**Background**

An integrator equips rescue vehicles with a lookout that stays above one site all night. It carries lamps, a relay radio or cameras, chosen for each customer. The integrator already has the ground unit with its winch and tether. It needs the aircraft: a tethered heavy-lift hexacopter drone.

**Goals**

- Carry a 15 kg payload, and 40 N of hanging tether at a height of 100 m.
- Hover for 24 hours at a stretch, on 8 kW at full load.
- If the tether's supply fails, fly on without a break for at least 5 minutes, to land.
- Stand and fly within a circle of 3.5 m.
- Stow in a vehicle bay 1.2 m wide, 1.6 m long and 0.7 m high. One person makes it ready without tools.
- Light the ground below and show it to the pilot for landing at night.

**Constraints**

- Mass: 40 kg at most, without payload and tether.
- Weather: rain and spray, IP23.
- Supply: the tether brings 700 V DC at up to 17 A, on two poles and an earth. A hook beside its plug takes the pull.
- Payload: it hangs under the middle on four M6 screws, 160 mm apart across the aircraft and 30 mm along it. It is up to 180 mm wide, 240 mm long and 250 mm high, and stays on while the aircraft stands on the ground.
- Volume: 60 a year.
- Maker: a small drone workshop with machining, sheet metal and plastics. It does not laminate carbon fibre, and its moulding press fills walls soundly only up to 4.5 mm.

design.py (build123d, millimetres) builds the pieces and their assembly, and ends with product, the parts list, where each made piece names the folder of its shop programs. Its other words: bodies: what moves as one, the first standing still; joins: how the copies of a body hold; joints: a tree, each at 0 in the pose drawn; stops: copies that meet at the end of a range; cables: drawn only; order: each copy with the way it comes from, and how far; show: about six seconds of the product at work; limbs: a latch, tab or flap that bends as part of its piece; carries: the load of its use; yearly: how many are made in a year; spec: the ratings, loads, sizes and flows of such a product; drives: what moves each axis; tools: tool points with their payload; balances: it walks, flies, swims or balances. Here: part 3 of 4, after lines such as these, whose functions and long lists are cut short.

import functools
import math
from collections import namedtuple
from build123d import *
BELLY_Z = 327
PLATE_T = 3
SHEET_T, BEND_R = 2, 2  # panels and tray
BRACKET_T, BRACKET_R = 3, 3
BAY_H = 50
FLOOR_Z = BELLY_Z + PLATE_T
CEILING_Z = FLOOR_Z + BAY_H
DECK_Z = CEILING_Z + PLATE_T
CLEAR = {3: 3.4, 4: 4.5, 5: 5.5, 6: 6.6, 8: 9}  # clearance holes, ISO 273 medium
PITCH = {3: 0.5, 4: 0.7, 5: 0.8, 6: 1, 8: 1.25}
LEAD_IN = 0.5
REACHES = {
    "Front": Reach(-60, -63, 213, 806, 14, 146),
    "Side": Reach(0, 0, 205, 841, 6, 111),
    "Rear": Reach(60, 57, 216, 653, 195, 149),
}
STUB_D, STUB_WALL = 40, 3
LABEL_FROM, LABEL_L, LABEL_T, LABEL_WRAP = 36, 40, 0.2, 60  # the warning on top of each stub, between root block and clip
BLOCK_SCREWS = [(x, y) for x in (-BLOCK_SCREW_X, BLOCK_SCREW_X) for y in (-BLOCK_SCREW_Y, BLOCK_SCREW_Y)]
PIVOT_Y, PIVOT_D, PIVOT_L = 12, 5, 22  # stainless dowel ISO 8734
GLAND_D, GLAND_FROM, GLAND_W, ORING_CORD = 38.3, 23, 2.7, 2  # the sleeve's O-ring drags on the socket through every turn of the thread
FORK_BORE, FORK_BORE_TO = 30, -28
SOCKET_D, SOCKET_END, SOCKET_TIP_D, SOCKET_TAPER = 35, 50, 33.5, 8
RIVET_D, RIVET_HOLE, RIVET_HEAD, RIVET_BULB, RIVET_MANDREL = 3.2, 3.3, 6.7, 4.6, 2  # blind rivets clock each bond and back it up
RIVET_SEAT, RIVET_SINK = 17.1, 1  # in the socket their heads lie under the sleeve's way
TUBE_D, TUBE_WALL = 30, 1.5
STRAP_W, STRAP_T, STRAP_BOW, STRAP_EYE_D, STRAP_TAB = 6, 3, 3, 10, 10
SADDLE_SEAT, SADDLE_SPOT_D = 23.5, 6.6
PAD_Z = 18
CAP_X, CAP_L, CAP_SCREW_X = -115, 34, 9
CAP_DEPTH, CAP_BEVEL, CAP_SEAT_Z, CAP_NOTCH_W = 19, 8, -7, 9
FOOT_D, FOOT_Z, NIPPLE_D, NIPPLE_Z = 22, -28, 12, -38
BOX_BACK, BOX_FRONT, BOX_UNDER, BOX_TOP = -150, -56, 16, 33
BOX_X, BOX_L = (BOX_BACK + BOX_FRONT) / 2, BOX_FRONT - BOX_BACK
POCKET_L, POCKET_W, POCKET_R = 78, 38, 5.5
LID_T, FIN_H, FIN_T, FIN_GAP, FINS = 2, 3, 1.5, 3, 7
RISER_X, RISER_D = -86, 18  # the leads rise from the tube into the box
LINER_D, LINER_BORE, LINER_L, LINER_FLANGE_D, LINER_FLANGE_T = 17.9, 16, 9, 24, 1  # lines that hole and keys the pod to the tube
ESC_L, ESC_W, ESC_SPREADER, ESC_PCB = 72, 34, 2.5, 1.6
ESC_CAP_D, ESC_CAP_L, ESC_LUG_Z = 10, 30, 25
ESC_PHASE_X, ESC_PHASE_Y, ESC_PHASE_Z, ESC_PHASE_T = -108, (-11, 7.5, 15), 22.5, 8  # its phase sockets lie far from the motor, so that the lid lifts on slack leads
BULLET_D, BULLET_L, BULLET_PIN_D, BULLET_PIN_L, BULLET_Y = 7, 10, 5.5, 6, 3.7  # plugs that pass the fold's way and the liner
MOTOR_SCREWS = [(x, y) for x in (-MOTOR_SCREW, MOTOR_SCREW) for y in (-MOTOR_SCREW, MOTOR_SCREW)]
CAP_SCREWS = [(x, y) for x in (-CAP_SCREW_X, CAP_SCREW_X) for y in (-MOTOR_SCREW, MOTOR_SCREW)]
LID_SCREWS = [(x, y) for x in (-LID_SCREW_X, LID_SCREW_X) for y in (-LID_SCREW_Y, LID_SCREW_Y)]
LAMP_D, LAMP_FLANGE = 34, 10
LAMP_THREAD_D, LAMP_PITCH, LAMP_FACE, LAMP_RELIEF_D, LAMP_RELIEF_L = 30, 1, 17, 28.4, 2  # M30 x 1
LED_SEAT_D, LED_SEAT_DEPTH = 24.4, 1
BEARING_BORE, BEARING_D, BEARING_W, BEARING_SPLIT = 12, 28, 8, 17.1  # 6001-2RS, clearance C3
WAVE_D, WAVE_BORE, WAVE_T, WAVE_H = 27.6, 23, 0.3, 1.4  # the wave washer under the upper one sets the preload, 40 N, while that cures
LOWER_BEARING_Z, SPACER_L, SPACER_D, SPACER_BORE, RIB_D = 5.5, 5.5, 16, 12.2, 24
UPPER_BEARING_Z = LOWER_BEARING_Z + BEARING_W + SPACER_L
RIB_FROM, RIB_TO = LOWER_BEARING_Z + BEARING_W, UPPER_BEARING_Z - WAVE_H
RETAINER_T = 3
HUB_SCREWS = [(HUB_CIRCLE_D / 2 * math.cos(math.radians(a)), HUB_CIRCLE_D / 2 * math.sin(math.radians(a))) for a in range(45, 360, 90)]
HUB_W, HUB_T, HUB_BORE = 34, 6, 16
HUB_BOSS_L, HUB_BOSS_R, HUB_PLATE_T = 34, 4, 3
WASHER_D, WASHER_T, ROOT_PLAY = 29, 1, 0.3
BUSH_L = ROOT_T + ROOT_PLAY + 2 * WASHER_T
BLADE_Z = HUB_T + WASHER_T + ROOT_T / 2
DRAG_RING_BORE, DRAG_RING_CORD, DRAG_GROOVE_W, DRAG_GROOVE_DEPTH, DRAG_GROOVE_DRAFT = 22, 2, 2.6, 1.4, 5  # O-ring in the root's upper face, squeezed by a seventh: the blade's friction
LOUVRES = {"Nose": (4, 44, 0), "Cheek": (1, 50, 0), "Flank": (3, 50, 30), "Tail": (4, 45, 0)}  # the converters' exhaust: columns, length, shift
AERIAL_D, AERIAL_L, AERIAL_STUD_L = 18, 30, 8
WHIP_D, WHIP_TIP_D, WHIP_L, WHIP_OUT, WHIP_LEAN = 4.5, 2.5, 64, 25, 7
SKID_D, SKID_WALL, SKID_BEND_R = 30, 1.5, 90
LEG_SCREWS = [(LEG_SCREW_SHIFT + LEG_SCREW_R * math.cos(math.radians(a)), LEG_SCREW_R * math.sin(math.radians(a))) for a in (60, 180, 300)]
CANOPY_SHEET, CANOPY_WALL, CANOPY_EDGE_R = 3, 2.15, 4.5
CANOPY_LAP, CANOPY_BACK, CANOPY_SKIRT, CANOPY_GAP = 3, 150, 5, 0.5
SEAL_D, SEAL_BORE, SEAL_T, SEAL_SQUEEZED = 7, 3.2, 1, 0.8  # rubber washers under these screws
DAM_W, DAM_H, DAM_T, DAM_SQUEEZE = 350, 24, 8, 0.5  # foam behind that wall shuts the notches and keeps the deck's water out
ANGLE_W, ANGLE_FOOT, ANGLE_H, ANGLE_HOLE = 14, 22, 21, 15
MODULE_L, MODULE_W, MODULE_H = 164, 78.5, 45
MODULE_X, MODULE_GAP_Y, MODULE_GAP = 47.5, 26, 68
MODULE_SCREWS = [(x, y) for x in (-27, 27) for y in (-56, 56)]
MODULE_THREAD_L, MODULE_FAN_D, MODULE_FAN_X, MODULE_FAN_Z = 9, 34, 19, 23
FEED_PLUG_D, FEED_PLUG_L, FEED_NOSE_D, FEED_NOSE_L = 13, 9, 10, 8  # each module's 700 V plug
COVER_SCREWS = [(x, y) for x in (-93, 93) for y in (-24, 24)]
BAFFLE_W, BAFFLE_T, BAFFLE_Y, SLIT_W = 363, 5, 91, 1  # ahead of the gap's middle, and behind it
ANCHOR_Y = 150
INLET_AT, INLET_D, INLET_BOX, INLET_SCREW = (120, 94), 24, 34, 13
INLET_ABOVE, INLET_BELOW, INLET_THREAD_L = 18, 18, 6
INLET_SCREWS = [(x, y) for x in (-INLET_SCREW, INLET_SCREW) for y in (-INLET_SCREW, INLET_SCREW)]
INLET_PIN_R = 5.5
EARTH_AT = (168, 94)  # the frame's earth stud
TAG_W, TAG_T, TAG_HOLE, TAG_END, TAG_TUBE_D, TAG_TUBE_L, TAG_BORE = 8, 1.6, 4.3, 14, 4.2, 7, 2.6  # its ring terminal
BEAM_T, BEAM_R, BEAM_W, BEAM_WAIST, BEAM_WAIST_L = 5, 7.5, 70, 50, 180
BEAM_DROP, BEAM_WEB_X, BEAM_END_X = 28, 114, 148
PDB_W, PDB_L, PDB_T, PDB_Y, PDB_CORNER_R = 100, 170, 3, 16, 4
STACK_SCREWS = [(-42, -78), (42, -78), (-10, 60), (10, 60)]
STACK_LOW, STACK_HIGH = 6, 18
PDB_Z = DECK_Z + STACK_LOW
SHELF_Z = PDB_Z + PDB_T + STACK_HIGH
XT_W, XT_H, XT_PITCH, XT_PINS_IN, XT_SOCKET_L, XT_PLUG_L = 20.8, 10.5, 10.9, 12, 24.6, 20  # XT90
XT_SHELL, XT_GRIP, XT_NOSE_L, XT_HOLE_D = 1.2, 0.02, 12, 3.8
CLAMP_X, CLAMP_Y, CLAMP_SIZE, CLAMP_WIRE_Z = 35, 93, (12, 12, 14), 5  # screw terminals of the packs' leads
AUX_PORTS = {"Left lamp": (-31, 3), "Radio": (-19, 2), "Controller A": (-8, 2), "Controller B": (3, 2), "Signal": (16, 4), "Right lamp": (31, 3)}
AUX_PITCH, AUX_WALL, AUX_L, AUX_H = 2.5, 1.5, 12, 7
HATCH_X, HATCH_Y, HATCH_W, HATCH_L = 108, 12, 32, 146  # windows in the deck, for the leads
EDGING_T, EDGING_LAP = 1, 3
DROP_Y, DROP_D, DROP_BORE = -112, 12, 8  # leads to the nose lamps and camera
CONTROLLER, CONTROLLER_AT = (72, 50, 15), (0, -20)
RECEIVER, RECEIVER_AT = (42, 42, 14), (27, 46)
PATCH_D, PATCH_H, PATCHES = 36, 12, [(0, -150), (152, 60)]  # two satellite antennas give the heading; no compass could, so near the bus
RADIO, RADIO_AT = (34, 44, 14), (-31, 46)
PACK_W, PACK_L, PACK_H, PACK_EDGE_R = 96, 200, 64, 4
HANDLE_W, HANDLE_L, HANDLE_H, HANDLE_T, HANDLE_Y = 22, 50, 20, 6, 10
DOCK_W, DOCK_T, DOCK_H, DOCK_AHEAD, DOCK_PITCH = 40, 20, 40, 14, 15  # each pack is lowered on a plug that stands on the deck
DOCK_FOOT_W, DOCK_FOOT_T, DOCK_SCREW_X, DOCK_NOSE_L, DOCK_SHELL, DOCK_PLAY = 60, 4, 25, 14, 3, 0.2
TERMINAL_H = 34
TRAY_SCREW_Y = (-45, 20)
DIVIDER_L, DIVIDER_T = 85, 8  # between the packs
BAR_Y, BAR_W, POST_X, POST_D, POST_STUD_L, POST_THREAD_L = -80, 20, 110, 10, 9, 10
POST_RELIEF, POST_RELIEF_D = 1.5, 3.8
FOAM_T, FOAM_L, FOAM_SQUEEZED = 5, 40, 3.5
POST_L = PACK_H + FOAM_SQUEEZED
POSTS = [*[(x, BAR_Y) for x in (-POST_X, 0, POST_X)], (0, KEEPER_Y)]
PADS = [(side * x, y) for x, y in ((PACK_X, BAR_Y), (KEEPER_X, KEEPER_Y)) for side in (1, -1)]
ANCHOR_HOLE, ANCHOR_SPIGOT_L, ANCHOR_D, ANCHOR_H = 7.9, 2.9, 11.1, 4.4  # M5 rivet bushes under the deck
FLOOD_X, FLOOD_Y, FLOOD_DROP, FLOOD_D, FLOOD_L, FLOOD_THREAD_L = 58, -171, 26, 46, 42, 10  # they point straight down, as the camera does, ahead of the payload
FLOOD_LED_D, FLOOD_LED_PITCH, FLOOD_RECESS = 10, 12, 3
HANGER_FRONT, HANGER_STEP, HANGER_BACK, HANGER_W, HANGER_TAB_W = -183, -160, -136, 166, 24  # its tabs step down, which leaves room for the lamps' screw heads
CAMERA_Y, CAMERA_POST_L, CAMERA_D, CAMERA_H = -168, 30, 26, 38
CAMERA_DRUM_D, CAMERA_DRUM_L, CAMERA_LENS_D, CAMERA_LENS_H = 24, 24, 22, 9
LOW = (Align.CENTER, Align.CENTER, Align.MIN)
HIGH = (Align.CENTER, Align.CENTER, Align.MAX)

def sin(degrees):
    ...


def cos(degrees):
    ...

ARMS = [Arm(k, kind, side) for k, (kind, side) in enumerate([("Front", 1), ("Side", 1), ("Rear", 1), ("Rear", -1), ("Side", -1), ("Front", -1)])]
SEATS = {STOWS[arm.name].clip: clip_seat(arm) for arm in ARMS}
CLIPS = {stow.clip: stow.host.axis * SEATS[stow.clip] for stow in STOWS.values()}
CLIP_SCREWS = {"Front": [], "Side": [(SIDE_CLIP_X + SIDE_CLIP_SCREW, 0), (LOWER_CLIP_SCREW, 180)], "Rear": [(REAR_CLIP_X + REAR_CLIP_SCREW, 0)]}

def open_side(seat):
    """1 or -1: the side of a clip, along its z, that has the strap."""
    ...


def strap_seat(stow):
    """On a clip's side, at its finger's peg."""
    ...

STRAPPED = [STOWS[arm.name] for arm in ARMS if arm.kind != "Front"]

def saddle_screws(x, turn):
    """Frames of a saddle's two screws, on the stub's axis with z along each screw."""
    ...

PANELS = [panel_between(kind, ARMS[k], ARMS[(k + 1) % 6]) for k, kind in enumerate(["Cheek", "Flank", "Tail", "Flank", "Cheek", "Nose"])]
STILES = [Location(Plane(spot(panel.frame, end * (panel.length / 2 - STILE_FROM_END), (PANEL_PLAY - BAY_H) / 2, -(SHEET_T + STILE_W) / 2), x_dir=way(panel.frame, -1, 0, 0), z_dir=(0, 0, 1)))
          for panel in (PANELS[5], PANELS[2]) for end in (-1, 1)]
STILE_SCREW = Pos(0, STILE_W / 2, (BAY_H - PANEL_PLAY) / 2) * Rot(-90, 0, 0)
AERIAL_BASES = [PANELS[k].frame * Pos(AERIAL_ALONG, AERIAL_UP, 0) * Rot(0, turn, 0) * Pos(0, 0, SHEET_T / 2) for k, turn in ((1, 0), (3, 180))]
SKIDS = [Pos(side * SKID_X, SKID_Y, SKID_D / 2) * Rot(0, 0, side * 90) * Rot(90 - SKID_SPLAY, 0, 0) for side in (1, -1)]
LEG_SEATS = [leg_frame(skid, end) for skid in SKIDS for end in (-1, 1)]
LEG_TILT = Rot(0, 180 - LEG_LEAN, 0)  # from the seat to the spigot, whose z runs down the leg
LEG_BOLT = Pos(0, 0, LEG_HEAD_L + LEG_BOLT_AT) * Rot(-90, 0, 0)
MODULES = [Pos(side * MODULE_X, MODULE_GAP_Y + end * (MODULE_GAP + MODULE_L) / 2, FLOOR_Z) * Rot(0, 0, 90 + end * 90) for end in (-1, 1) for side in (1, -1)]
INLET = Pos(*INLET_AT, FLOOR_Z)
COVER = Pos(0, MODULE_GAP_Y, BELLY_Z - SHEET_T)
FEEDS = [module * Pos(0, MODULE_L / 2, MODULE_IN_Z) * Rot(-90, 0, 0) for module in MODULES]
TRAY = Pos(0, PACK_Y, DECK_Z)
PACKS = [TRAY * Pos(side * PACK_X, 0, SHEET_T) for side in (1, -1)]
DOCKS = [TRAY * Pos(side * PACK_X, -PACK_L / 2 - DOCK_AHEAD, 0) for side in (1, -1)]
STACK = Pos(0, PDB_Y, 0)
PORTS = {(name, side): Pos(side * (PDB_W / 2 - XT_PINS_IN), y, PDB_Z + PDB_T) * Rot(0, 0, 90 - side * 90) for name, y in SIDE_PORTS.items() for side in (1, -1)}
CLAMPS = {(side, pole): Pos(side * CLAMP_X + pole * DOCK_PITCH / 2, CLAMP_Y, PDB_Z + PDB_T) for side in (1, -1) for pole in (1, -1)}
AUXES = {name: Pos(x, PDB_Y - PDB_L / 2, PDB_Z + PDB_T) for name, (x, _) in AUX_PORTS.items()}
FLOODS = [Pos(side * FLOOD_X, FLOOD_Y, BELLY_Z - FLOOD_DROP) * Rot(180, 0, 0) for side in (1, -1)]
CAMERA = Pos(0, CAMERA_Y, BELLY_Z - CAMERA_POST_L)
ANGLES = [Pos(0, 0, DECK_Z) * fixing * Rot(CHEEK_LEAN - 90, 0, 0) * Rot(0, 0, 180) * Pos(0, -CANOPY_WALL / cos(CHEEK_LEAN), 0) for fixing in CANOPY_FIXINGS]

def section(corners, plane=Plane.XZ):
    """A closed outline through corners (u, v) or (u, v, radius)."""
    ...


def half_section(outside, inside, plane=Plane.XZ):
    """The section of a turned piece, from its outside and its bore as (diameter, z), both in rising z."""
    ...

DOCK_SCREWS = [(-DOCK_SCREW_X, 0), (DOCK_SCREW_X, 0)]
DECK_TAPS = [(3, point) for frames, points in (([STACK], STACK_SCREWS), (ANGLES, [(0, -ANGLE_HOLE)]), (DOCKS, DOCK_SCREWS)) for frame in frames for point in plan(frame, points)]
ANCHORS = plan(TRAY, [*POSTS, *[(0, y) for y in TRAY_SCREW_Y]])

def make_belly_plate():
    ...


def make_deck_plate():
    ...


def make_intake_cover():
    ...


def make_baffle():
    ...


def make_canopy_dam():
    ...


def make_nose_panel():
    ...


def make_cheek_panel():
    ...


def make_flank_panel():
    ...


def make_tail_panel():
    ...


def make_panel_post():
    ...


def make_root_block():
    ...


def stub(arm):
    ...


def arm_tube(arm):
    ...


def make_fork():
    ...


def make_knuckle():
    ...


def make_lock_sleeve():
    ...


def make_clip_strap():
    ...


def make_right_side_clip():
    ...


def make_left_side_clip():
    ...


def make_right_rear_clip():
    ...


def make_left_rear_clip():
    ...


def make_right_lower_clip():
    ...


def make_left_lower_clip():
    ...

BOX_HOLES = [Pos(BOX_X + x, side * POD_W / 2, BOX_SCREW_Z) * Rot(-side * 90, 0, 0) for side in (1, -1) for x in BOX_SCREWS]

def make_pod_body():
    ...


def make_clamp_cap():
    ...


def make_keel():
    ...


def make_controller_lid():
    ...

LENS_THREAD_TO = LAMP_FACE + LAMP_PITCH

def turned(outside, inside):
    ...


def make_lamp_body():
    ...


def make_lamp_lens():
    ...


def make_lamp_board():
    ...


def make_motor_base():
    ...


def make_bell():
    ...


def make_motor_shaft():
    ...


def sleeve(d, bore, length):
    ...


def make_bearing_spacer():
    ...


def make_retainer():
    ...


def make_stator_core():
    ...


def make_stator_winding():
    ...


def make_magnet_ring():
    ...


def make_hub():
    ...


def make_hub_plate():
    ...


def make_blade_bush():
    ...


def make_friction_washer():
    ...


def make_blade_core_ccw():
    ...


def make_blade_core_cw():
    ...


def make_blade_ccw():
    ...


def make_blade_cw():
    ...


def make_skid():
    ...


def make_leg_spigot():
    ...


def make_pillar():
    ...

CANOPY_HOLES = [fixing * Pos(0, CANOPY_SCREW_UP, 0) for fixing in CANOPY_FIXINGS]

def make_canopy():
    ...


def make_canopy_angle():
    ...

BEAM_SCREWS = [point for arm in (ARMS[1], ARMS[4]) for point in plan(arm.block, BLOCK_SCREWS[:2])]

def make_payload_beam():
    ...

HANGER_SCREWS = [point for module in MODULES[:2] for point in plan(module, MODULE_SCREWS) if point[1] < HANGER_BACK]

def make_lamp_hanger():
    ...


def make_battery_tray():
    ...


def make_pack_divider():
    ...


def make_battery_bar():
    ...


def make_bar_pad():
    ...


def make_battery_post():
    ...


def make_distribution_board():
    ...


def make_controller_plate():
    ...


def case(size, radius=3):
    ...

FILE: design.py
BULLETS = [*[Pos(RISER_X, y, ESC_LUG_Z) * Rot(180, 0, 0) for y in (-BULLET_Y, BULLET_Y)], *[Pos(ESC_PHASE_X, y, ESC_PHASE_Z) * Rot(0, 90, 0) for y in ESC_PHASE_Y]]


def make_speed_controller():
    """z = 0 is its heat spreader, against the lid."""
    under = -ESC_SPREADER - ESC_PCB
    with BuildPart() as part:
        Box(ESC_L - 8, ESC_W - 6, ESC_SPREADER, align=HIGH)
        with Locations((0, 0, -ESC_SPREADER)):
            Box(ESC_L, ESC_W, ESC_PCB, align=HIGH)
        with Locations((-ESC_L / 2 + ESC_CAP_D + 1, 0, under - ESC_CAP_D / 2 + 0.5)), GridLocations(ESC_CAP_D + 1, 0, 2, 1):
            Cylinder(ESC_CAP_D / 2, ESC_CAP_L, rotation=(90, 0, 0))
        with Locations((RISER_X - BOX_X, 0, under)):
            Box(RISER_D - 2, RISER_D - 2, BOX_TOP + under - ESC_LUG_Z, align=HIGH)
        with Locations((ESC_PHASE_X - BOX_X, 0, under)):
            Box(ESC_PHASE_T, POCKET_W - 1, BOX_TOP + under - PAD_Z - LEAD_IN, align=(Align.MAX, Align.CENTER, Align.MAX))
        with Locations((-BOX_X, 0, -BOX_TOP)), Locations(*BULLETS):
            Cylinder(BULLET_PIN_D / 2, BULLET_PIN_L, align=HIGH, mode=Mode.SUBTRACT)
    return part.part


def plug(d, length, nose_d, nose_l):
    """z = 0 is its shoulder; the nose is sprung, and a little fuller than its socket."""
    return turned([(nose_d - 2 * LEAD_IN, -nose_l), (nose_d + XT_GRIP, LEAD_IN - nose_l), (nose_d + XT_GRIP, 0), (d, 0), (d, length)], [(0, -nose_l), (0, length)])


def make_converter_module():
    """It draws air at +y, where its leads leave, and its fans blow out at -y."""
    with BuildPart() as part:
        Box(MODULE_W, MODULE_L, MODULE_H, align=LOW)
        chamfer(part.edges().filter_by(Axis.Y), 2)
        for end, depth in ((-1, 8), (1, 4)):
            with BuildSketch(Plane.XZ.offset(-end * MODULE_L / 2)):
                if end < 0:
                    with Locations((-MODULE_FAN_X, MODULE_FAN_Z), (MODULE_FAN_X, MODULE_FAN_Z)):
                        Circle(MODULE_FAN_D / 2)
                        Circle(MODULE_FAN_D / 5, mode=Mode.SUBTRACT)
                else:
                    with Locations((-MODULE_W / 3, MODULE_H / 2), (MODULE_W / 3, MODULE_H / 2)), GridLocations(6, 0, 3, 1):
                        Rectangle(5, MODULE_H - 6)
            extrude(amount=end * depth, mode=Mode.SUBTRACT)
        with Locations(MODULES[0].inverse() * FEEDS[0]):
            Cylinder(FEED_NOSE_D / 2, FEED_NOSE_L, align=HIGH, mode=Mode.SUBTRACT)
        with Locations(*MODULE_SCREWS):
            Cylinder(4 / 2, MODULE_THREAD_L, align=LOW, mode=Mode.SUBTRACT)  # M4
    return part.part


def make_tether_socket():
    """Its potted back stands on the belly plate, and its mouth points down through it."""
    with BuildPart() as part:
        add(case((INLET_BOX, INLET_BOX, INLET_ABOVE)))
        with Locations(*INLET_SCREWS):
            Cylinder(3 / 2, INLET_THREAD_L, align=LOW, mode=Mode.SUBTRACT)  # M3
        Cylinder(INLET_D / 2, INLET_BELOW, align=HIGH)
        with Locations((0, 0, -PLATE_T)):
            Cylinder(INLET_D / 2 - 1.5, INLET_BELOW, align=HIGH, mode=Mode.SUBTRACT)
            with PolarLocations(INLET_PIN_R, 3, -90):
                Cylinder(2, INLET_BELOW / 2, align=HIGH)
            with Locations((0, INLET_D / 2 - 2, 0)):  # key
                Box(2, 3, INLET_BELOW - PLATE_T, align=HIGH)
    return part.part


def dock_nose(grow=0):
    """One corner is cut off, so that it mates one way only."""
    x, y = DOCK_W / 2 - DOCK_SHELL + grow, DOCK_T / 2 - DOCK_SHELL + grow
    return section([(-x, -y), (x - 4, -y), (x, 4 - y), (x, y), (-x, y)], Plane.XY.offset(DOCK_H))


def make_battery_dock():
    with BuildPart() as part:
        add(case((DOCK_FOOT_W, DOCK_T, DOCK_FOOT_T)))
        add(case((DOCK_W, DOCK_T, DOCK_H)))
        extrude(dock_nose(), DOCK_NOSE_L, dir=(0, 0, 1))
        chamfer(part.edges().group_by(Axis.Z)[-1], 2)
        with Locations(*DOCK_SCREWS):
            Hole(CLEAR[3] / 2)
    return part.part


def make_battery_terminal():
    with BuildPart() as part:
        with Locations((0, 0, DOCK_H)):
            add(case((DOCK_W + 2 * DOCK_SHELL, 2 * DOCK_AHEAD, TERMINAL_H)))
        extrude(dock_nose(DOCK_PLAY), DOCK_NOSE_L + DOCK_PLAY, dir=(0, 0, 1), mode=Mode.SUBTRACT)
    return part.part


def make_board_terminal():
    with BuildPart() as part:
        Box(*CLAMP_SIZE, align=LOW)
        with Locations((0, 0, CLAMP_SIZE[2])):  # its screw
            Cylinder(4, 2, align=LOW)
        with BuildSketch(Plane.XY.offset(CLAMP_SIZE[2] + 2)):
            RegularPolygon(2, 6, major_radius=False)
        extrude(amount=-3, mode=Mode.SUBTRACT)
    return part.part


def xt_outline(grow=0):
    """XT90 shell: two corners are bevelled, so that it goes in one way only."""
    w, low, high = XT_W / 2 + grow, -grow, XT_H + grow
    return section([(-w, low), (w - 3, low), (w, low + 3), (w, high - 3), (w - 3, high), (-w, high)], Plane.YZ)


def make_power_socket():
    with BuildPart() as part:
        extrude(xt_outline(), XT_SOCKET_L, dir=(1, 0, 0))
        extrude(Pos(XT_SOCKET_L, 0, 0) * xt_outline(-XT_SHELL), XT_NOSE_L, dir=(-1, 0, 0), mode=Mode.SUBTRACT)
    return part.part


def make_power_plug():
    with BuildPart() as part:
        extrude(xt_outline(), XT_PLUG_L, dir=(1, 0, 0))
        extrude(xt_outline(XT_GRIP - XT_SHELL), XT_NOSE_L, dir=(-1, 0, 0))
    return part.part


def aux_socket(ways):
    width = ways * AUX_PITCH + 2 * AUX_WALL
    with BuildPart() as part:
        Box(width, AUX_L, AUX_H, align=(Align.CENTER, Align.MIN, Align.MIN))
        with Locations((0, 0, AUX_H)):  # latch
            Box(width / 2, AUX_L / 2, 1.5, align=(Align.CENTER, Align.MIN, Align.MIN))
    return part.part


def make_flight_controller():
    return case(CONTROLLER)


def make_satellite_receiver():
    return case(RECEIVER, 6)


def make_satellite_antenna():
    return turned([(PATCH_D, 0), (PATCH_D, PATCH_H, 3), (0, PATCH_H)], [(0, 0)])


def make_radio_link():
    return case(RADIO)


def make_battery_pack():
    with BuildPart() as part:
        Box(PACK_W, PACK_L, PACK_H, align=LOW)
        fillet(part.edges(), PACK_EDGE_R)
    return part.part


def make_battery_handle():
    with BuildPart() as part:
        with BuildSketch(Plane.YZ):
            RectangleRounded(HANDLE_L, 2 * HANDLE_H, HANDLE_T + 1)
            RectangleRounded(HANDLE_L - 2 * HANDLE_T, 2 * (HANDLE_H - HANDLE_T), 1, mode=Mode.SUBTRACT)
            split(bisect_by=Plane.XZ, keep=Keep.BOTTOM)
        extrude(amount=HANDLE_W / 2, both=True)
    return part.part


FLOOD_LEDS = [(x, 0) for x in (-FLOOD_LED_PITCH, 0, FLOOD_LED_PITCH)]


def make_floodlamp():
    """z = 0 is its back."""
    with BuildPart() as part:
        revolve(half_section([(FLOOD_D / 2, 0), (FLOOD_D - 4, FLOOD_L / 2), (FLOOD_D - 4, FLOOD_L - 10), (FLOOD_D, FLOOD_L - 10), (FLOOD_D, FLOOD_L)],
                             [(0, 0), (0, FLOOD_L - FLOOD_RECESS), (FLOOD_D - 8, FLOOD_L - FLOOD_RECESS), (FLOOD_D - 8, FLOOD_L)]), Axis.Z)
        with Locations((0, 1 - FLOOD_D / 2, FLOOD_L - 10)):  # lug of the bezel's screw
            Cylinder(4, 10, align=LOW)
        Cylinder(5 / 2, FLOOD_THREAD_L, align=LOW, mode=Mode.SUBTRACT)  # M5
    return part.part


def make_floodlamp_optic():
    with BuildPart() as part:
        with BuildSketch():
            SlotCenterToCenter(2 * FLOOD_LED_PITCH, FLOOD_LED_D / 3)
            with Locations(*FLOOD_LEDS):
                Circle(FLOOD_LED_D / 2)
        extrude(amount=FLOOD_RECESS)
    return part.part


def make_camera():
    with BuildPart() as part:
        Cylinder(CAMERA_D / 2, CAMERA_H, align=HIGH)
        chamfer(part.edges().group_by(Axis.Z)[-1], 4)
        with Locations(Pos(0, 0, -CAMERA_H / 2 + 3) * Rot(0, -90, 0)):
            Cylinder(CAMERA_DRUM_D / 2, CAMERA_DRUM_L, align=LOW)
        Cylinder(6 / 2, 8, align=LOW)  # M6 stud
    return part.part


def make_camera_lens():
    with BuildPart() as part:
        Cylinder(CAMERA_LENS_D / 2, CAMERA_LENS_H, align=HIGH)
        with Locations((0, 0, 2 - CAMERA_LENS_H)):
            Cylinder(CAMERA_LENS_D / 2 - 3, 2, align=HIGH, mode=Mode.SUBTRACT)
    return part.part


def make_aerial_base():
    with BuildPart() as part:
        Cylinder(AERIAL_D / 2, AERIAL_L, align=LOW)
        fillet(part.edges().group_by(Axis.Z)[-1], 4)
        Cylinder(6 / 2, AERIAL_STUD_L, align=HIGH)  # M6 stud
        with Locations(WHIP):
            Cylinder(WHIP_D / 2, AERIAL_D, align=LOW, mode=Mode.SUBTRACT)
    return part.part


WHIP = Pos(0, 0, WHIP_OUT - 2) * Rot(WHIP_LEAN - 90, 0, 0)


def make_whip():
    return turned([(WHIP_D, 0), (WHIP_D, AERIAL_D), (WHIP_TIP_D, WHIP_L / 2), (WHIP_TIP_D, WHIP_L + 2), (WHIP_D, WHIP_L + 3), (WHIP_D, WHIP_L + 8)], [(0, 0), (0, WHIP_L + 8)])


# ---- Standard parts
CAP_HEADS = {4: (7, 4, 3), 5: (8.5, 5, 4)}  # ISO 4762: head, height, key
BUTTON_HEADS = {3: (5.7, 1.65, 2), 4: (7.6, 2.2, 2.5), 5: (9.5, 2.75, 3), 6: (10.5, 3.3, 4)}  # ISO 7380
NUTS = {"ISO10511 M4": (4, 7, 3.2, 5), "ISO7040 M5": (5, 8, 4.7, 6.2), "ISO4032 M8": (8, 13, 6.8, 6.8), "ISO4032 M6": (6, 10, 5.2, 5.2), "ISO4035 M6": (6, 10, 3.2, 3.2)}  # thread, across flats, hexagon, height


@functools.cache
def screw(name):
    standard, size = name.split()
    d, length = map(int, size[1:].split("x"))
    head, high, key = (CAP_HEADS if standard == "ISO4762" else BUTTON_HEADS)[d]
    crown = [(head, high - d / 10), (head - d / 5, high)] if standard == "ISO4762" else [(head, 0.15 * high), (0.8 * head, 0.65 * high), (0.5 * head, high)]
    with BuildPart() as part:
        revolve(half_section([(d - PITCH[d], -length), (d, PITCH[d] / 2 - length), (d, 0), (head, 0), *crown], [(0, -length), (0, high)]), Axis.Z)
        with BuildSketch(Plane.XY.offset(high)):
            RegularPolygon(key / 2, 6, major_radius=False)
        extrude(amount=-0.6 * high, mode=Mode.SUBTRACT)
    return part.part


@functools.cache
def nut(name):
    d, flats, hexagon, high = NUTS[name]
    with BuildPart() as part:
        with BuildSketch():
            RegularPolygon(flats / 2, 6, major_radius=False)
        extrude(amount=hexagon)
        Cylinder(0.46 * flats, high, align=LOW)
        Hole(d / 2)
    return part.part


def standoff(d, flats, length, stud, depth):
    undercut = 1.5 * PITCH[d]
    with BuildPart() as part:
        Cylinder(0.59 * flats, length, align=LOW)
        chamfer(part.edges().filter_by(GeomType.CIRCLE), 0.08 * flats)
        with BuildSketch():
            RegularPolygon(flats / 2, 6, major_radius=False, rotation=30)
        extrude(amount=length, mode=Mode.INTERSECT)
        with Locations((0, 0, length)):
            Cylinder(d / 2, depth, align=HIGH, mode=Mode.SUBTRACT)
        Cylinder(d / 2 - 0.65 * PITCH[d], undercut, align=HIGH)
        with Locations((0, 0, -undercut)):
            Cylinder(d / 2, stud - undercut, align=HIGH)
        chamfer(part.edges().group_by(Axis.Z)[0], 0.6 * PITCH[d])
    return part.part


def make_thumb_screw():
    with BuildPart() as part:
        with BuildSketch():
            Circle(8)
            with PolarLocations(8.4, 18):
                Circle(0.9, mode=Mode.SUBTRACT)
        extrude(amount=3.5)
        Cylinder(4 / 2, 10, align=HIGH)
    return part.part


def make_eye_bolt():
    """DIN 580 M8."""
    with BuildPart() as part:
        revolve(half_section([(8, -13), (8, 0), (20, 0), (20, 2.7), (4.5, 6)], [(0, -13), (0, 6)]), Axis.Z)
        with Locations(Pos(0, 0, 18) * Rot(90, 0, 0)):
            Torus(14, 4)
    return part.part


def o_ring(bore, cord):
    with BuildPart() as part:
        Torus((bore + cord) / 2, cord / 2)
    return part.part


def blind_rivet(grip, sink, rim, crown):
    """As set: z = 0 is under the rim of its head, and its mandrel is broken off inside."""
    end = -grip - RIVET_D
    return turned([(0, end - 0.4 * RIVET_D), (0.9 * RIVET_D, end - 0.4 * RIVET_D, 0.5), (0.9 * RIVET_D, end), (1.1 * RIVET_D, end), (RIVET_BULB, -grip - 0.4 * RIVET_D), (RIVET_D, -grip),
                   (RIVET_D, -sink), (RIVET_HEAD, 0), (RIVET_HEAD, rim), (0.64 * RIVET_HEAD, 0.3 * rim + 0.7 * crown), (RIVET_MANDREL, crown)], [(0, 0), (RIVET_MANDREL, 0)])


def make_stub_rivet():
    return blind_rivet((STUB_D - FORK_BORE) / 2, 0, 0.45, 1.3)


def make_socket_rivet():
    return blind_rivet(RIVET_SEAT - TUBE_D / 2 + TUBE_WALL, RIVET_SINK, 0.15, 0.25)


def make_wave_washer():
    wave = (WAVE_H - WAVE_T) / 2
    rims = [Edge.make_spline([(d / 2 * cos(a), d / 2 * sin(a), wave + wave * cos(3 * a)) for a in range(0, 360, 10)], periodic=True) for d in (WAVE_BORE, WAVE_D)]
    with BuildPart() as part:
        extrude(Face.make_surface_from_curves(*rims), WAVE_T, dir=(0, 0, 1))
    return part.part


def make_pivot_pin():
    return turned([(PIVOT_D - 0.4, 0), (PIVOT_D, 0.8), (PIVOT_D, PIVOT_L - 0.4), (PIVOT_D - 0.8, PIVOT_L)], [(0, 0), (0, PIVOT_L)])


def make_rivet_bush():
    """z = 0 is the shoulder under the sheet."""
    return turned([(ANCHOR_D, -ANCHOR_H), (ANCHOR_D, 0), (ANCHOR_HOLE, 0), (ANCHOR_HOLE, ANCHOR_SPIGOT_L)], [(5, -ANCHOR_H), (5, ANCHOR_SPIGOT_L)])


def make_earth_lug():
    """Its lead leaves along x."""
    tube = Plane.YZ.offset(TAG_END - TAG_TUBE_L)
    with BuildPart() as part:
        with BuildSketch():
            Circle(TAG_W / 2)
            Rectangle(TAG_W / 2 + 0.2, TAG_W, align=(Align.MIN, Align.CENTER))
            Circle(TAG_HOLE / 2, mode=Mode.SUBTRACT)
        extrude(amount=TAG_T)
        with BuildSketch(Plane.YZ.offset(TAG_W / 2)), Locations((0, TAG_T / 2)):
            RectangleRounded(TAG_W, TAG_T, 0.2 * TAG_T)
        with BuildSketch(tube), Locations((0, TAG_TUBE_D / 2)):
            RectangleRounded(TAG_TUBE_D, TAG_TUBE_D, TAG_TUBE_D / 2 - 0.02)
        loft()
        with BuildSketch(tube), Locations((0, TAG_TUBE_D / 2)):
            Circle(TAG_TUBE_D / 2)
            Circle(TAG_BORE / 2, mode=Mode.SUBTRACT)
        extrude(amount=TAG_TUBE_L)
        with Locations((TAG_END - TAG_TUBE_L + 1.3, 0, TAG_TUBE_D)):  # sight hole
            Cylinder(0.8, TAG_TUBE_D, mode=Mode.SUBTRACT)
    return part.part


def make_riser_liner():
    """z = 0 is under its flange."""
    end = LINER_FLANGE_T - LINER_L
    return turned([(LINER_D - 2 * LEAD_IN, end), (LINER_D, end + LEAD_IN), (LINER_D, 0), (LINER_FLANGE_D, 0), (LINER_FLANGE_D, LINER_FLANGE_T)], [(LINER_BORE, end), (LINER_BORE, LINER_FLANGE_T)])

def make_warning_label():
    """Round the top of the stub, x along it; the black stub shows through the exclamation mark."""
    with BuildPart() as part:
        with BuildSketch(Plane.YZ.offset(LABEL_FROM)):
            Circle(STUB_D / 2 + LABEL_T)
            Circle(STUB_D / 2, mode=Mode.SUBTRACT)
            Polygon((0, 0), (STUB_D * sin(LABEL_WRAP), STUB_D * cos(LABEL_WRAP)), (0, 2 * STUB_D), (-STUB_D * sin(LABEL_WRAP), STUB_D * cos(LABEL_WRAP)), align=None, mode=Mode.INTERSECT)
        extrude(amount=LABEL_L)
        with BuildSketch():
            with Locations((LABEL_FROM + 0.4 * LABEL_L, 0)):
                SlotOverall(0.4 * LABEL_L, 0.1 * LABEL_L)
            with Locations((LABEL_FROM + 0.75 * LABEL_L, 0)):
                Circle(LABEL_L / 16)
        extrude(amount=STUB_D, mode=Mode.SUBTRACT)
    return part.part


def make_hatch_edging():
    """z = 0 is the deck's underside."""
    with BuildPart() as part:
        for lap, z, height in ((LEAD_IN, -EDGING_T, EDGING_T), (0, 0, PLATE_T), (EDGING_LAP, PLATE_T, EDGING_T)):
            with BuildSketch(Plane.XY.offset(z)):
                SlotOverall(HATCH_L + 2 * lap, HATCH_W + 2 * lap, rotation=90)
                SlotOverall(HATCH_L - 2 * EDGING_T, HATCH_W - 2 * EDGING_T, rotation=90, mode=Mode.SUBTRACT)
            extrude(amount=height)
    return part.part


def make_grommet():
    """z = 0 is the top of its flange; the lip snaps over the plate."""
    return turned([(DROP_D + 4, -1.5), (DROP_D + 4, 0), (DROP_D, 0), (DROP_D, PLATE_T), (DROP_D + 1, PLATE_T), (DROP_D, PLATE_T + 1.5)], [(DROP_BORE, -1.5), (DROP_BORE, PLATE_T + 1.5)])


# ---- Places of the copies
UP, DOWN, FLIP = (0, 0, 1), (0, 0, -1), Rot(180, 0, 0)
KINDS = {kind: [arm for arm in ARMS if arm.kind == kind] for kind in REACHES}
SIDE_ARMS, REAR_ARMS = KINDS["Side"], KINDS["Rear"]


def pattern(frames, points, z=0, turn=Rot(0, 0, 0)):
    """Each point (x, y) of each frame, at height z."""
    return [frame * Pos(x, y, z) * turn for frame in frames for x, y in points]


def on_arms(frame, z=0, points=((0, 0),), turn=Rot(0, 0, 0)):
    return pattern([getattr(arm, frame) for arm in ARMS], points, z, turn)


PLATES_Z = BAY_H / 2 + PLATE_T  # the plates' outer faces, from a root block's middle
LIDS = on_arms("pod", BOX_TOP, [(BOX_X, 0)])
PIVOTS = [place * Pos(0, 0, HUB_T - BLADE_Z) for arm in ARMS for place in arm.blades]
DRAG_RING_Z = BUSH_L - WASHER_T - (DRAG_GROOVE_DEPTH + ROOT_PLAY) / 2
BELLY_SCREWS = [place for arm in ARMS for place in pattern([arm.block], BLOCK_SCREWS[2 if arm.kind == "Side" else 0:], -PLATES_Z, FLIP)]
MODULE_HOLES = pattern(MODULES, MODULE_SCREWS, -PLATE_T, FLIP)
SADDLE_SCREWS = [(arm, arm.axis * frame * Pos(0, 0, SADDLE_SEAT)) for arm in ARMS for place in CLIP_SCREWS[arm.kind] for frame in saddle_screws(*place)]
STRAPS = [CLIPS[stow.clip] * strap_seat(stow) * Pos(0, 0, open_side(SEATS[stow.clip]) * STRAP_T / 2) for stow in STRAPPED]
UPRIGHT = Rot(90, 0, 0)  # a foam wall, from lying flat
DAM = Pos(0, CANOPY_BACK - CANOPY_WALL + DAM_SQUEEZE, DECK_Z) * UPRIGHT
PLUGS = {key: socket * Pos(XT_SOCKET_L, 0, 0) for key, socket in PORTS.items()}
EARTH = Pos(*EARTH_AT, FLOOR_Z) * Rot(0, 0, 180)
AUX_WAYS = {ways: [name for name, port in AUX_PORTS.items() if port[1] == ways] for ways in (2, 3, 4)}
SHELF_TOP = SHELF_Z + SHEET_T
BAR = TRAY * Pos(0, 0, SHEET_T + POST_L)
BEAM_UNDER = BELLY_Z - BEAM_DROP - BEAM_T

if __name__ == "__main__":
    made = functools.cache(lambda make, *sizes: make(*sizes))
    assembly = Compound(children=[
        Pos(0, 0, BELLY_Z) * make_belly_plate(),  # Belly plate-1
        Pos(0, 0, CEILING_Z) * make_deck_plate(),  # Deck plate-1
        PANELS[5].frame * make_nose_panel(),  # Nose panel-1
        *[PANELS[k].frame * made(make_cheek_panel) for k in (0, 4)],  # Cheek panel
        *[PANELS[k].frame * made(make_flank_panel) for k in (1, 3)],  # Flank panel
        PANELS[2].frame * make_tail_panel(),  # Tail panel-1
        *[place * made(make_panel_post) for place in STILES],  # Panel post
        *[place * Pos(0, 0, -PLATE_T) * FLIP * screw("ISO7380 M4x10") for place in STILES],  # Post screw
        *[place * STILE_SCREW * Pos(0, 0, SHEET_T) * screw("ISO7380 M4x8") for place in STILES],  # Panel screw
        *[Pos(x, y, CEILING_Z) * made(make_rivet_bush) for x, y in ANCHORS],  # Rivet bush
        *[Pos(side * HATCH_X, HATCH_Y, CEILING_Z) * made(make_hatch_edging) for side in (1, -1)],  # Hatch edging
        *[arm.block * made(make_root_block) for arm in ARMS],  # Root block
        *[place * screw("ISO7380 M4x12") for place in on_arms("block", PLATES_Z, BLOCK_SCREWS)],  # Deck screw
        *[place * screw("ISO7380 M4x12") for place in BELLY_SCREWS],  # Belly screw
        *[place * screw("ISO4762 M5x65") for place in on_arms("block", -PLATES_Z, turn=FLIP)],  # Arm bolt
        *[place * nut("ISO7040 M5") for place in on_arms("block", PLATES_Z)],  # Arm nut
        ARMS[0].axis * stub(ARMS[0]),  # Right front stub-1
        ARMS[1].axis * stub(ARMS[1]),  # Right side stub-1
        ARMS[2].axis * stub(ARMS[2]),  # Right rear stub-1
        ARMS[3].axis * stub(ARMS[3]),  # Left rear stub-1
        ARMS[4].axis * stub(ARMS[4]),  # Left side stub-1
        ARMS[5].axis * stub(ARMS[5]),  # Left front stub-1
        *[arm.axis * made(make_warning_label) for arm in ARMS],  # Warning label
        CLIPS["Right side clip"] * make_right_side_clip(),  # Right side clip-1
        CLIPS["Left side clip"] * make_left_side_clip(),  # Left side clip-1
        CLIPS["Right rear clip"] * make_right_rear_clip(),  # Right rear clip-1
        CLIPS["Left rear clip"] * make_left_rear_clip(),  # Left rear clip-1
        CLIPS["Right lower clip"] * make_right_lower_clip(),  # Right lower clip-1
        CLIPS["Left lower clip"] * make_left_lower_clip(),  # Left lower clip-1
        *[place * screw("ISO7380 M3x6") for _, place in SADDLE_SCREWS],  # Clip screw
        *[place * made(make_clip_strap) for place in STRAPS],  # Clip strap
        *[arm.fold * made(make_fork) for arm in ARMS],  # Fork
        *[place * made(o_ring, SOCKET_D, ORING_CORD) for place in on_arms("fold", 0, [(GLAND_FROM + GLAND_W / 2, 0)], Rot(0, 90, 0))],  # Sleeve O-ring
        *[place * made(make_pivot_pin) for place in on_arms("fold", -PIVOT_L / 2, [(0, PIVOT_Y)])],  # Pivot pin
        *[arm.fold * made(make_knuckle) for arm in ARMS],  # Knuckle
        *[arm.fold * made(make_lock_sleeve) for arm in ARMS],  # Lock sleeve
        ARMS[0].pod * arm_tube(ARMS[0]),  # Right front tube-1
        ARMS[1].pod * arm_tube(ARMS[1]),  # Right side tube-1
        ARMS[2].pod * arm_tube(ARMS[2]),  # Right rear tube-1
        ARMS[3].pod * arm_tube(ARMS[3]),  # Left rear tube-1
        ARMS[4].pod * arm_tube(ARMS[4]),  # Left side tube-1
        ARMS[5].pod * arm_tube(ARMS[5]),  # Left front tube-1
        *[place * made(make_stub_rivet) for arm in ARMS for place in arm.stub_rivets],  # Stub rivet
        *[place * made(make_socket_rivet) for arm in ARMS for place in arm.socket_rivets],  # Socket rivet
        *[arm.pod * made(make_pod_body) for arm in ARMS],  # Pod body
        *[place * made(make_riser_liner) for place in on_arms("pod", PAD_Z, [(RISER_X, 0)])],  # Riser liner
        *[place * made(make_clamp_cap) for place in on_arms("pod", 0, [(CAP_X, 0)])],  # Clamp cap
        *[place * screw("ISO4762 M4x16") for place in pattern(on_arms("pod", 0, [(CAP_X, 0)]), CAP_SCREWS, CAP_SEAT_Z, FLIP)],  # Cap screw
        *[arm.pod * made(make_keel) for arm in ARMS],  # Keel
        *[place * screw("ISO4762 M4x35") for place in on_arms("pod", CAP_SEAT_Z, MOTOR_SCREWS, FLIP)],  # Motor screw
        *[place * screw("ISO7380 M5x8") for place in on_arms("pod", NIPPLE_Z, turn=FLIP)],  # Accessory screw
        *[place * made(make_controller_lid) for place in LIDS],  # Controller lid
        *[place * made(make_speed_controller) for place in LIDS],  # Speed controller
        *[arm.pod * place * made(plug, BULLET_D, BULLET_L, BULLET_PIN_D, BULLET_PIN_L) for arm in ARMS for place in BULLETS],  # Bullet plug
        *[arm.pod * place * screw("ISO7380 M3x5") for arm in ARMS for place in BOX_HOLES],  # Box screw
        *[place * screw("ISO7380 M3x8") for place in pattern(LIDS, LID_SCREWS, LID_T)],  # Lid screw
        *[arm.lamp * made(make_lamp_body) for arm in ARMS],  # Lamp body
        *[place * made(make_lamp_board) for place in on_arms("lamp", LAMP_FACE - LED_SEAT_DEPTH)],  # Lamp board
        *[arm.lamp * made(make_lamp_lens) for arm in ARMS],  # Lamp lens
        *[arm.motor * made(make_motor_base) for arm in ARMS],  # Motor base
        *[arm.motor * made(make_stator_core) for arm in ARMS],  # Stator core
        *[arm.motor * made(make_stator_winding) for arm in ARMS],  # Stator winding
        *[arm.motor * Pos(0, 0, z) * made(sleeve, BEARING_D, BEARING_SPLIT + 0.2, BEARING_W) for arm in ARMS for z in (LOWER_BEARING_Z, UPPER_BEARING_Z)],  # Bearing outer ring
        *[arm.motor * Pos(0, 0, z) * made(sleeve, BEARING_SPLIT, BEARING_BORE, BEARING_W) for arm in ARMS for z in (LOWER_BEARING_Z, UPPER_BEARING_Z)],  # Bearing inner ring
        *[place * made(make_bearing_spacer) for place in on_arms("rotor", UPPER_BEARING_Z - SPACER_L)],  # Bearing spacer
        *[place * made(make_wave_washer) for place in on_arms("motor", RIB_TO)],  # Wave washer
        *[arm.rotor * made(make_motor_shaft) for arm in ARMS],  # Motor shaft
        *[place * made(make_retainer) for place in on_arms("rotor", LOWER_BEARING_Z, turn=FLIP)],  # Retainer
        *[place * screw("ISO7380 M5x12") for place in on_arms("rotor", LOWER_BEARING_Z - RETAINER_T, turn=FLIP)],  # Retainer screw
        *[arm.rotor * made(make_bell) for arm in ARMS],  # Bell
        *[arm.rotor * made(make_magnet_ring) for arm in ARMS],  # Magnet ring
        *[arm.hub * made(make_hub) for arm in ARMS],  # Hub
        *[place * made(make_hub_plate) for place in on_arms("hub", HUB_T + BUSH_L)],  # Hub plate
        *[place * screw("ISO7380 M4x30") for place in on_arms("hub", HUB_T + BUSH_L + HUB_PLATE_T, HUB_SCREWS)],  # Hub screw
        *[place * made(make_blade_bush) for place in PIVOTS],  # Blade bush
        *[place * Pos(0, 0, z) * made(make_friction_washer) for place in PIVOTS for z in (0, BUSH_L - WASHER_T)],  # Friction washer
        *[place * Pos(0, 0, DRAG_RING_Z) * made(o_ring, DRAG_RING_BORE, DRAG_RING_CORD) for place in PIVOTS],  # Blade O-ring
        *[place * Pos(0, 0, BUSH_L + HUB_PLATE_T) * screw("ISO7380 M6x25") for place in PIVOTS],  # Blade screw
        *[place * made(make_blade_cw) for arm in ARMS[0::2] for place in arm.blades],  # Blade CW
        *[place * made(make_blade_ccw) for arm in ARMS[1::2] for place in arm.blades],  # Blade CCW
        *[place * made(make_blade_core_cw) for arm in ARMS[0::2] for place in arm.blades],  # Blade core CW
        *[place * made(make_blade_core_ccw) for arm in ARMS[1::2] for place in arm.blades],  # Blade core CCW
        *[place * made(make_skid) for place in SKIDS],  # Skid
        *[seat * LEG_TILT * made(make_leg_spigot) for seat in LEG_SEATS],  # Leg spigot
        *[seat * LEG_TILT * LEG_BOLT * Pos(0, 0, SKID_D / 2) * screw("ISO7380 M5x40") for seat in LEG_SEATS],  # Leg bolt
        *[seat * LEG_TILT * LEG_BOLT * FLIP * Pos(0, 0, SKID_D / 2) * nut("ISO7040 M5") for seat in LEG_SEATS],  # Leg nut
        *[place * made(make_pillar) for place in pattern(LEG_SEATS, LEG_SCREWS, PLATE_T)],  # Pillar
        *[place * screw("ISO4762 M5x65") for place in pattern(LEG_SEATS, LEG_SCREWS, 2 * PLATES_Z)],  # Leg screw
        *[place * made(make_converter_module) for place in MODULES],  # Converter module
        *[place * screw("ISO7380 M4x10") for place in MODULE_HOLES if place.position.Y > HANGER_BACK],  # Module screw
        *[place * made(plug, FEED_PLUG_D, FEED_PLUG_L, FEED_NOSE_D, FEED_NOSE_L) for place in FEEDS],  # Converter plug
        *[Pos(0, MODULE_GAP_Y + end * BAFFLE_Y + BAFFLE_T / 2, FLOOR_Z) * UPRIGHT * made(make_baffle) for end in (-1, 1)],  # Baffle
        COVER * make_intake_cover(),  # Intake cover-1
        *[place * screw("ISO7380 M3x6") for place in pattern([COVER], COVER_SCREWS, 0, FLIP)],  # Cover screw
        INLET * make_tether_socket(),  # Tether socket-1
        *[place * screw("ISO7380 M3x8") for place in pattern([INLET], INLET_SCREWS, -PLATE_T, FLIP)],  # Socket screw
        EARTH * Pos(0, 0, -PLATE_T) * FLIP * screw("ISO7380 M4x12"),  # Earth screw-1
        EARTH * make_earth_lug(),  # Earth lug-1
        EARTH * Pos(0, 0, TAG_T) * nut("ISO10511 M4"),  # Earth nut-1
        Pos(0, 0, BELLY_Z) * make_payload_beam(),  # Payload beam-1
        *[Pos(x, y, BELLY_Z - BEAM_T) * FLIP * screw("ISO7380 M4x16") for x, y in BEAM_SCREWS],  # Beam screw
        Pos(0, ANCHOR_Y, BELLY_Z) * FLIP * make_eye_bolt(),  # Tether eye-1
        Pos(0, ANCHOR_Y, FLOOR_Z) * nut("ISO4032 M8"),  # Eye nut-1
        Pos(0, 0, BELLY_Z) * make_lamp_hanger(),  # Lamp hanger-1
        *[Pos(x, y, BELLY_Z - BRACKET_T) * FLIP * screw("ISO7380 M4x12") for x, y in HANGER_SCREWS],  # Hanger screw
        *[place * made(make_floodlamp) for place in FLOODS],  # Floodlamp
        *[place * Pos(0, 0, FLOOD_L - FLOOD_RECESS) * made(make_floodlamp_optic) for place in FLOODS],  # Floodlamp optic
        *[place * FLIP * Pos(0, 0, BRACKET_T) * screw("ISO7380 M5x10") for place in FLOODS],  # Floodlamp screw
        Pos(0, CAMERA_Y, BELLY_Z) * FLIP * standoff(6, 10, CAMERA_POST_L, 10, 12),  # Camera post-1
        Pos(0, CAMERA_Y, FLOOR_Z) * nut("ISO4032 M6"),  # Camera nut-1
        CAMERA * make_camera(),  # Camera-1
        CAMERA * Pos(0, 0, -CAMERA_H) * make_camera_lens(),  # Camera lens-1
        *[place * made(make_aerial_base) for place in AERIAL_BASES],  # Aerial base
        *[place * FLIP * Pos(0, 0, SHEET_T) * nut("ISO4035 M6") for place in AERIAL_BASES],  # Aerial nut
        AERIAL_BASES[1] * WHIP * make_whip(),  # Whip-1
        *[place * made(make_grommet) for place in (Pos(0, DROP_Y, BELLY_Z), Pos(0, DROP_Y, DECK_Z) * FLIP)],  # Grommet
        *[place * made(standoff, 3, 5.5, STACK_LOW, 6, 4.5) for place in pattern([STACK], STACK_SCREWS, DECK_Z)],  # Board standoff
        STACK * Pos(0, 0, PDB_Z) * make_distribution_board(),  # Distribution board-1
        *[place * made(make_power_socket) for place in PORTS.values()],  # Power socket
        *[place * made(make_power_plug) for place in PLUGS.values()],  # Power plug
        *[place * made(make_board_terminal) for place in CLAMPS.values()],  # Board terminal
        *[AUXES[name] * made(aux_socket, 2) for name in AUX_WAYS[2]],  # Accessory socket
        *[AUXES[name] * made(aux_socket, 3) for name in AUX_WAYS[3]],  # Lamp socket
        *[AUXES[name] * made(aux_socket, 4) for name in AUX_WAYS[4]],  # Signal socket
        *[place * made(standoff, 3, 5.5, STACK_HIGH, 6, 6) for place in pattern([STACK], STACK_SCREWS, PDB_Z + PDB_T)],  # Plate standoff
        STACK * Pos(0, 0, SHELF_Z) * make_controller_plate(),  # Controller plate-1
        *[place * screw("ISO7380 M3x6") for place in pattern([STACK], STACK_SCREWS, SHELF_TOP)],  # Plate screw
        Pos(*CONTROLLER_AT, SHELF_TOP) * make_flight_controller(),  # Flight controller-1
        Pos(*RECEIVER_AT, SHELF_TOP) * make_satellite_receiver(),  # Satellite receiver-1
        *[Pos(x, y, DECK_Z) * made(make_satellite_antenna) for x, y in PATCHES],  # Satellite antenna
        Pos(*RADIO_AT, SHELF_TOP) * make_radio_link(),  # Radio link-1
        *[place * made(make_canopy_angle) for place in ANGLES],  # Canopy angle
        *[place * screw("ISO7380 M3x6") for place in pattern(ANGLES, [(0, -ANGLE_HOLE)], BRACKET_T)],  # Angle screw
        Pos(0, 0, DECK_Z) * make_canopy(),  # Canopy-1
        DAM * make_canopy_dam(),  # Canopy dam-1
        *[place * made(make_battery_dock) for place in DOCKS],  # Battery dock
        *[place * screw("ISO7380 M3x8") for place in pattern(DOCKS, DOCK_SCREWS, DOCK_FOOT_T)],  # Dock screw
        *[Pos(0, 0, DECK_Z) * place * made(sleeve, SEAL_D, SEAL_BORE, SEAL_T) for place in CANOPY_HOLES],  # Canopy washer
        *[Pos(0, 0, DECK_Z) * place * Pos(0, 0, SEAL_SQUEEZED) * screw("ISO7380 M3x6") for place in CANOPY_HOLES],  # Canopy screw
        TRAY * make_battery_tray(),  # Battery tray-1
        TRAY * Pos(0, 0, SHEET_T) * make_pack_divider(),  # Pack divider-1
        *[TRAY * Pos(0, y, SHEET_T + DIVIDER_T) * screw("ISO7380 M5x16") for y in TRAY_SCREW_Y],  # Tray screw
        *[place * made(make_battery_post) for place in pattern([TRAY], POSTS, SHEET_T)],  # Battery post
        *[place * made(make_battery_pack) for place in PACKS],  # Battery pack
        *[place * Pos(0, HANDLE_Y, PACK_H) * made(make_battery_handle) for place in PACKS],  # Battery handle
        *[place * made(make_battery_terminal) for place in DOCKS],  # Battery terminal
        BAR * make_battery_bar(),  # Battery bar-1
        *[place * made(make_bar_pad) for place in pattern([BAR], PADS, -FOAM_T)],  # Bar pad
        *[place * made(make_thumb_screw) for place in pattern([BAR], POSTS, PLATE_T)],  # Thumb screw
    ])


# ---- Pieces
BLACK, GOLD = "black anodised", "gold anodised"
AL, AL_HARD, AL_SHEET = "aluminium 6061-T6", "aluminium 7075-T6", "aluminium 5052-H32"


def shop(name, material, finish, *threads):
    return name, {"folder": name.lower().replace(" ", "_"), "material": material, "finish": finish, **({"threads": list(threads)} if threads else {})}


def unit(name, sold_as, material, finish, grams, *threads):
    return name, {"bought": sold_as, "material": material, "finish": finish, "grams": grams, **({"threads": list(threads)} if threads else {})}


def thread(male, d, start, end, pitch=None):
    return {"male": male, "d": d, "pitch": pitch or PITCH[d], "from": list(start), "to": list(end)}


def standoff_threads(d, length, stud, depth):
    return thread(True, d, (0, 0, -1.5 * PITCH[d]), (0, 0, -stud)), thread(False, d, (0, 0, length), (0, 0, length - depth))


# Every screw and plain nut goes in with medium thread-locker; those of motors, hubs and blades with a strong one
STANDARD = {
    "ISO7380 M3x5": ["Box screw"], "ISO7380 M3x6": ["Clip screw", "Cover screw", "Plate screw", "Angle screw", "Canopy screw"], "ISO7380 M3x8": ["Lid screw", "Socket screw", "Dock screw"],
    "ISO7380 M4x8": ["Panel screw"], "ISO7380 M4x10": ["Post screw", "Module screw"], "ISO7380 M4x12": ["Deck screw", "Belly screw", "Earth screw", "Hanger screw"],
    "ISO7380 M4x16": ["Beam screw"], "ISO7380 M4x30": ["Hub screw"], "ISO7380 M5x10": ["Floodlamp screw"], "ISO7380 M5x12": ["Retainer screw"], "ISO7380 M5x16": ["Tray screw"],
    "ISO7380 M5x40": ["Leg bolt"], "ISO7380 M6x25": ["Blade screw"], "ISO4762 M4x16": ["Cap screw"], "ISO4762 M4x35": ["Motor screw"],
    "ISO4762 M5x65": ["Arm bolt", "Leg screw"], "ISO10511 M4": ["Earth nut"], "ISO7040 M5": ["Arm nut", "Leg nut"], "ISO4032 M8": ["Eye nut"],
    "ISO4032 M6": ["Camera nut"], "ISO4035 M6": ["Aerial nut"],
}
STATOR = "wound stator 9616, 36 slots, 100 rpm/V, 58.8 V, 120 A peak"
PACK = "high-voltage lithium polymer pack 12S 45.6 V 12 Ah 25 C, 52.2 V full, in a hard case, with power button, precharge, fuse, thermistor and a protection board that reports by CAN"
FLOOD = "LED floodlamp 12 to 85 V 9 W, 60 degree beam, IP67"
CAMERA_UNIT = "downward camera 12 V 2 W, IP66"
PIECES = dict([
    shop("Belly plate", AL, BLACK), shop("Deck plate", AL, BLACK, *[thread(False, d, (*point, 0), (*point, PLATE_T)) for d, point in DECK_TAPS]),
    *[shop(f"{kind} panel", AL, BLACK) for kind in LOUVRES],
    shop("Panel post", AL, BLACK), shop("Root block", AL, GOLD),
    shop("Intake cover", AL, BLACK), shop("Baffle", "foam", "black rubber"), shop("Canopy dam", "foam", "black rubber"),
    *[shop(f"{arm.title} stub", AL, BLACK) for arm in ARMS],
    *[shop(f"{arm.title} tube", AL_HARD, BLACK) for arm in ARMS],
    *[shop(name, "PA12", "black plastic") for name in CLIPS], shop("Clip strap", "rubber", "black rubber"),
    *[shop(name, AL_HARD, GOLD) for name in ("Fork", "Knuckle", "Lock sleeve")],
    shop("Pod body", AL, BLACK), shop("Clamp cap", AL, BLACK), shop("Keel", AL, BLACK), shop("Controller lid", AL, BLACK),
    shop("Lamp body", AL, BLACK, thread(True, LAMP_THREAD_D, (0, 0, LAMP_FLANGE + LAMP_RELIEF_L), (0, 0, LAMP_FACE), LAMP_PITCH)),
    shop("Lamp lens", "acrylic", "#efe8cc plastic", thread(False, LAMP_THREAD_D, (0, 0, LAMP_FLANGE), (0, 0, LENS_THREAD_TO), LAMP_PITCH)),  # screwed on with silicone sealant
    shop("Lamp board", "FR4", "white plastic"),
    shop("Motor base", AL, BLACK), shop("Bell", AL_HARD, BLACK), shop("Retainer", AL_HARD, BLACK),
    shop("Motor shaft", "stainless steel 303", "stainless steel"), shop("Bearing spacer", "stainless steel 303", "stainless steel"),
    shop("Hub", AL_HARD, BLACK), shop("Hub plate", AL_HARD, BLACK),
    shop("Blade bush", "stainless steel 303", "stainless steel"), shop("Friction washer", "acetal (POM)", "black plastic"),
    *[shop(f"{shot} {hand}", "PA6-GF30", "#3d4658 plastic") for shot in ("Blade", "Blade core") for hand in ("CW", "CCW")],
    shop("Skid", AL, BLACK), shop("Leg spigot", AL, BLACK), shop("Pillar", AL, "aluminium"),
    shop("Canopy", "ASA", "#ff4e0c plastic"), shop("Canopy angle", AL_SHEET, BLACK),
    shop("Payload beam", AL_SHEET, BLACK), shop("Lamp hanger", AL_SHEET, BLACK), shop("Controller plate", AL, BLACK),
    shop("Distribution board", "FR4", "green plastic"),
    shop("Battery tray", AL_SHEET, BLACK), shop("Pack divider", "acetal (POM)", "black plastic"),
    shop("Battery bar", AL, "aluminium"), shop("Bar pad", "foam", "black rubber"),
    shop("Battery post", AL, BLACK, thread(True, 5, (0, 0, -POST_RELIEF), (0, 0, -POST_STUD_L))),
    *[(name, {"bought": size, "finish": "blackened steel"}) for size, names in STANDARD.items() for name in names],
    ("Accessory screw", {"bought": "ISO7380 M5x8", "finish": "stainless steel"}),
    *[(name, {"bought": f"ORING {bore}x{cord}", "material": "rubber NBR", "finish": "black rubber"})
      for name, bore, cord in (("Sleeve O-ring", SOCKET_D, ORING_CORD), ("Blade O-ring", DRAG_RING_BORE, DRAG_RING_CORD))],
    ("Bearing outer ring", {"bought": "BEARING 6001"}), ("Bearing inner ring", {"bought": "BEARING 6001"}),
    unit("Wave washer", "wave spring washer for bearing 6001, 27.6 x 23 x 0.3, 40 N", "spring steel", "blackened steel", 0.4),
    unit("Pivot pin", "dowel pin 5 m6 x 22, martensitic stainless C1, hardened, ISO 8734", "stainless steel", "ground steel", 3.4),
    *[(name, {"bought": f"closed-end blind rivet 3.2 x 9.5, {head} head, aluminium", "material": "aluminium", "finish": finish, "grams": 0.5, "set": True})
      for name, head, finish in (("Stub rivet", "dome", BLACK), ("Socket rivet", "countersunk", "aluminium"))],
    unit("Rivet bush", "serrated anchor rivet bush M5, stainless A2", "stainless steel", "stainless steel", 3.4, thread(False, 5, (0, 0, ANCHOR_SPIGOT_L), (0, 0, -ANCHOR_H))),
    unit("Earth lug", "bare ring terminal 2.5 mm2, M4", "copper, tinned", "tin", 1.2),
    unit("Stator core", STATOR, "electrical steel", "green paint", 285), unit("Stator winding", STATOR, "copper", "copper", 190),
    unit("Magnet ring", "outrunner magnet ring 9616, 40 poles", "steel and neodymium", "blackened steel", 140),
    unit("Speed controller", "sensorless speed controller 14S 58.8 V 120 A, potted, with bullet sockets, CAN telemetry and 12 V lamp output", "FR4 and silicone", "#23262b plastic", 95),
    unit("Bullet plug", "gold-plated bullet plug 5.5 mm in an insulating sleeve, 120 A", "brass and PA6", "black plastic", 2.5),
    unit("Converter module", "isolated DC converter 580-810 V to 50 V 3 kW, fan cooled, IP54, with earthed case, input socket and fuse, output leads, current sharing, "
         "ORing switch and thermal cut-out", "aluminium", "dark grey paint", 850,
         *[thread(False, 4, (x, y, 0), (x, y, MODULE_THREAD_L)) for x, y in MODULE_SCREWS]),
    unit("Converter plug", "keyed and touch-proof latching plug, 2 poles and earth, 1000 V 10 A, IP67", "PA6", "orange plastic", 5),
    unit("Tether socket", "keyed panel socket with potted back shell, 2 poles and earth, 1000 V 30 A, IP67", "aluminium", BLACK, 60,
         *[thread(False, 3, (x, y, 0), (x, y, INLET_THREAD_L)) for x, y in INLET_SCREWS]),
    unit("Tether eye", "eye bolt DIN580 M8, 140 kg, stainless A2", "stainless steel", "stainless steel", 47, thread(True, 8, (0, 0, -13), (0, 0, 0))),
    unit("Floodlamp", FLOOD, "aluminium", "black paint", 105, thread(False, 5, (0, 0, 0), (0, 0, FLOOD_THREAD_L))), unit("Floodlamp optic", FLOOD, "PC", "#d8dce0 plastic", 2),
    unit("Camera", CAMERA_UNIT, "aluminium", "black paint", 55, thread(True, 6, (0, 0, 0), (0, 0, 8))), unit("Camera lens", CAMERA_UNIT, "glass", "#b9b49c plastic", 8),
    unit("Camera post", "male-female hexagon standoff M6 x 30 + 10, 10 across flats, brass", "brass", "brass", 22, *standoff_threads(6, CAMERA_POST_L, 10, 12)),
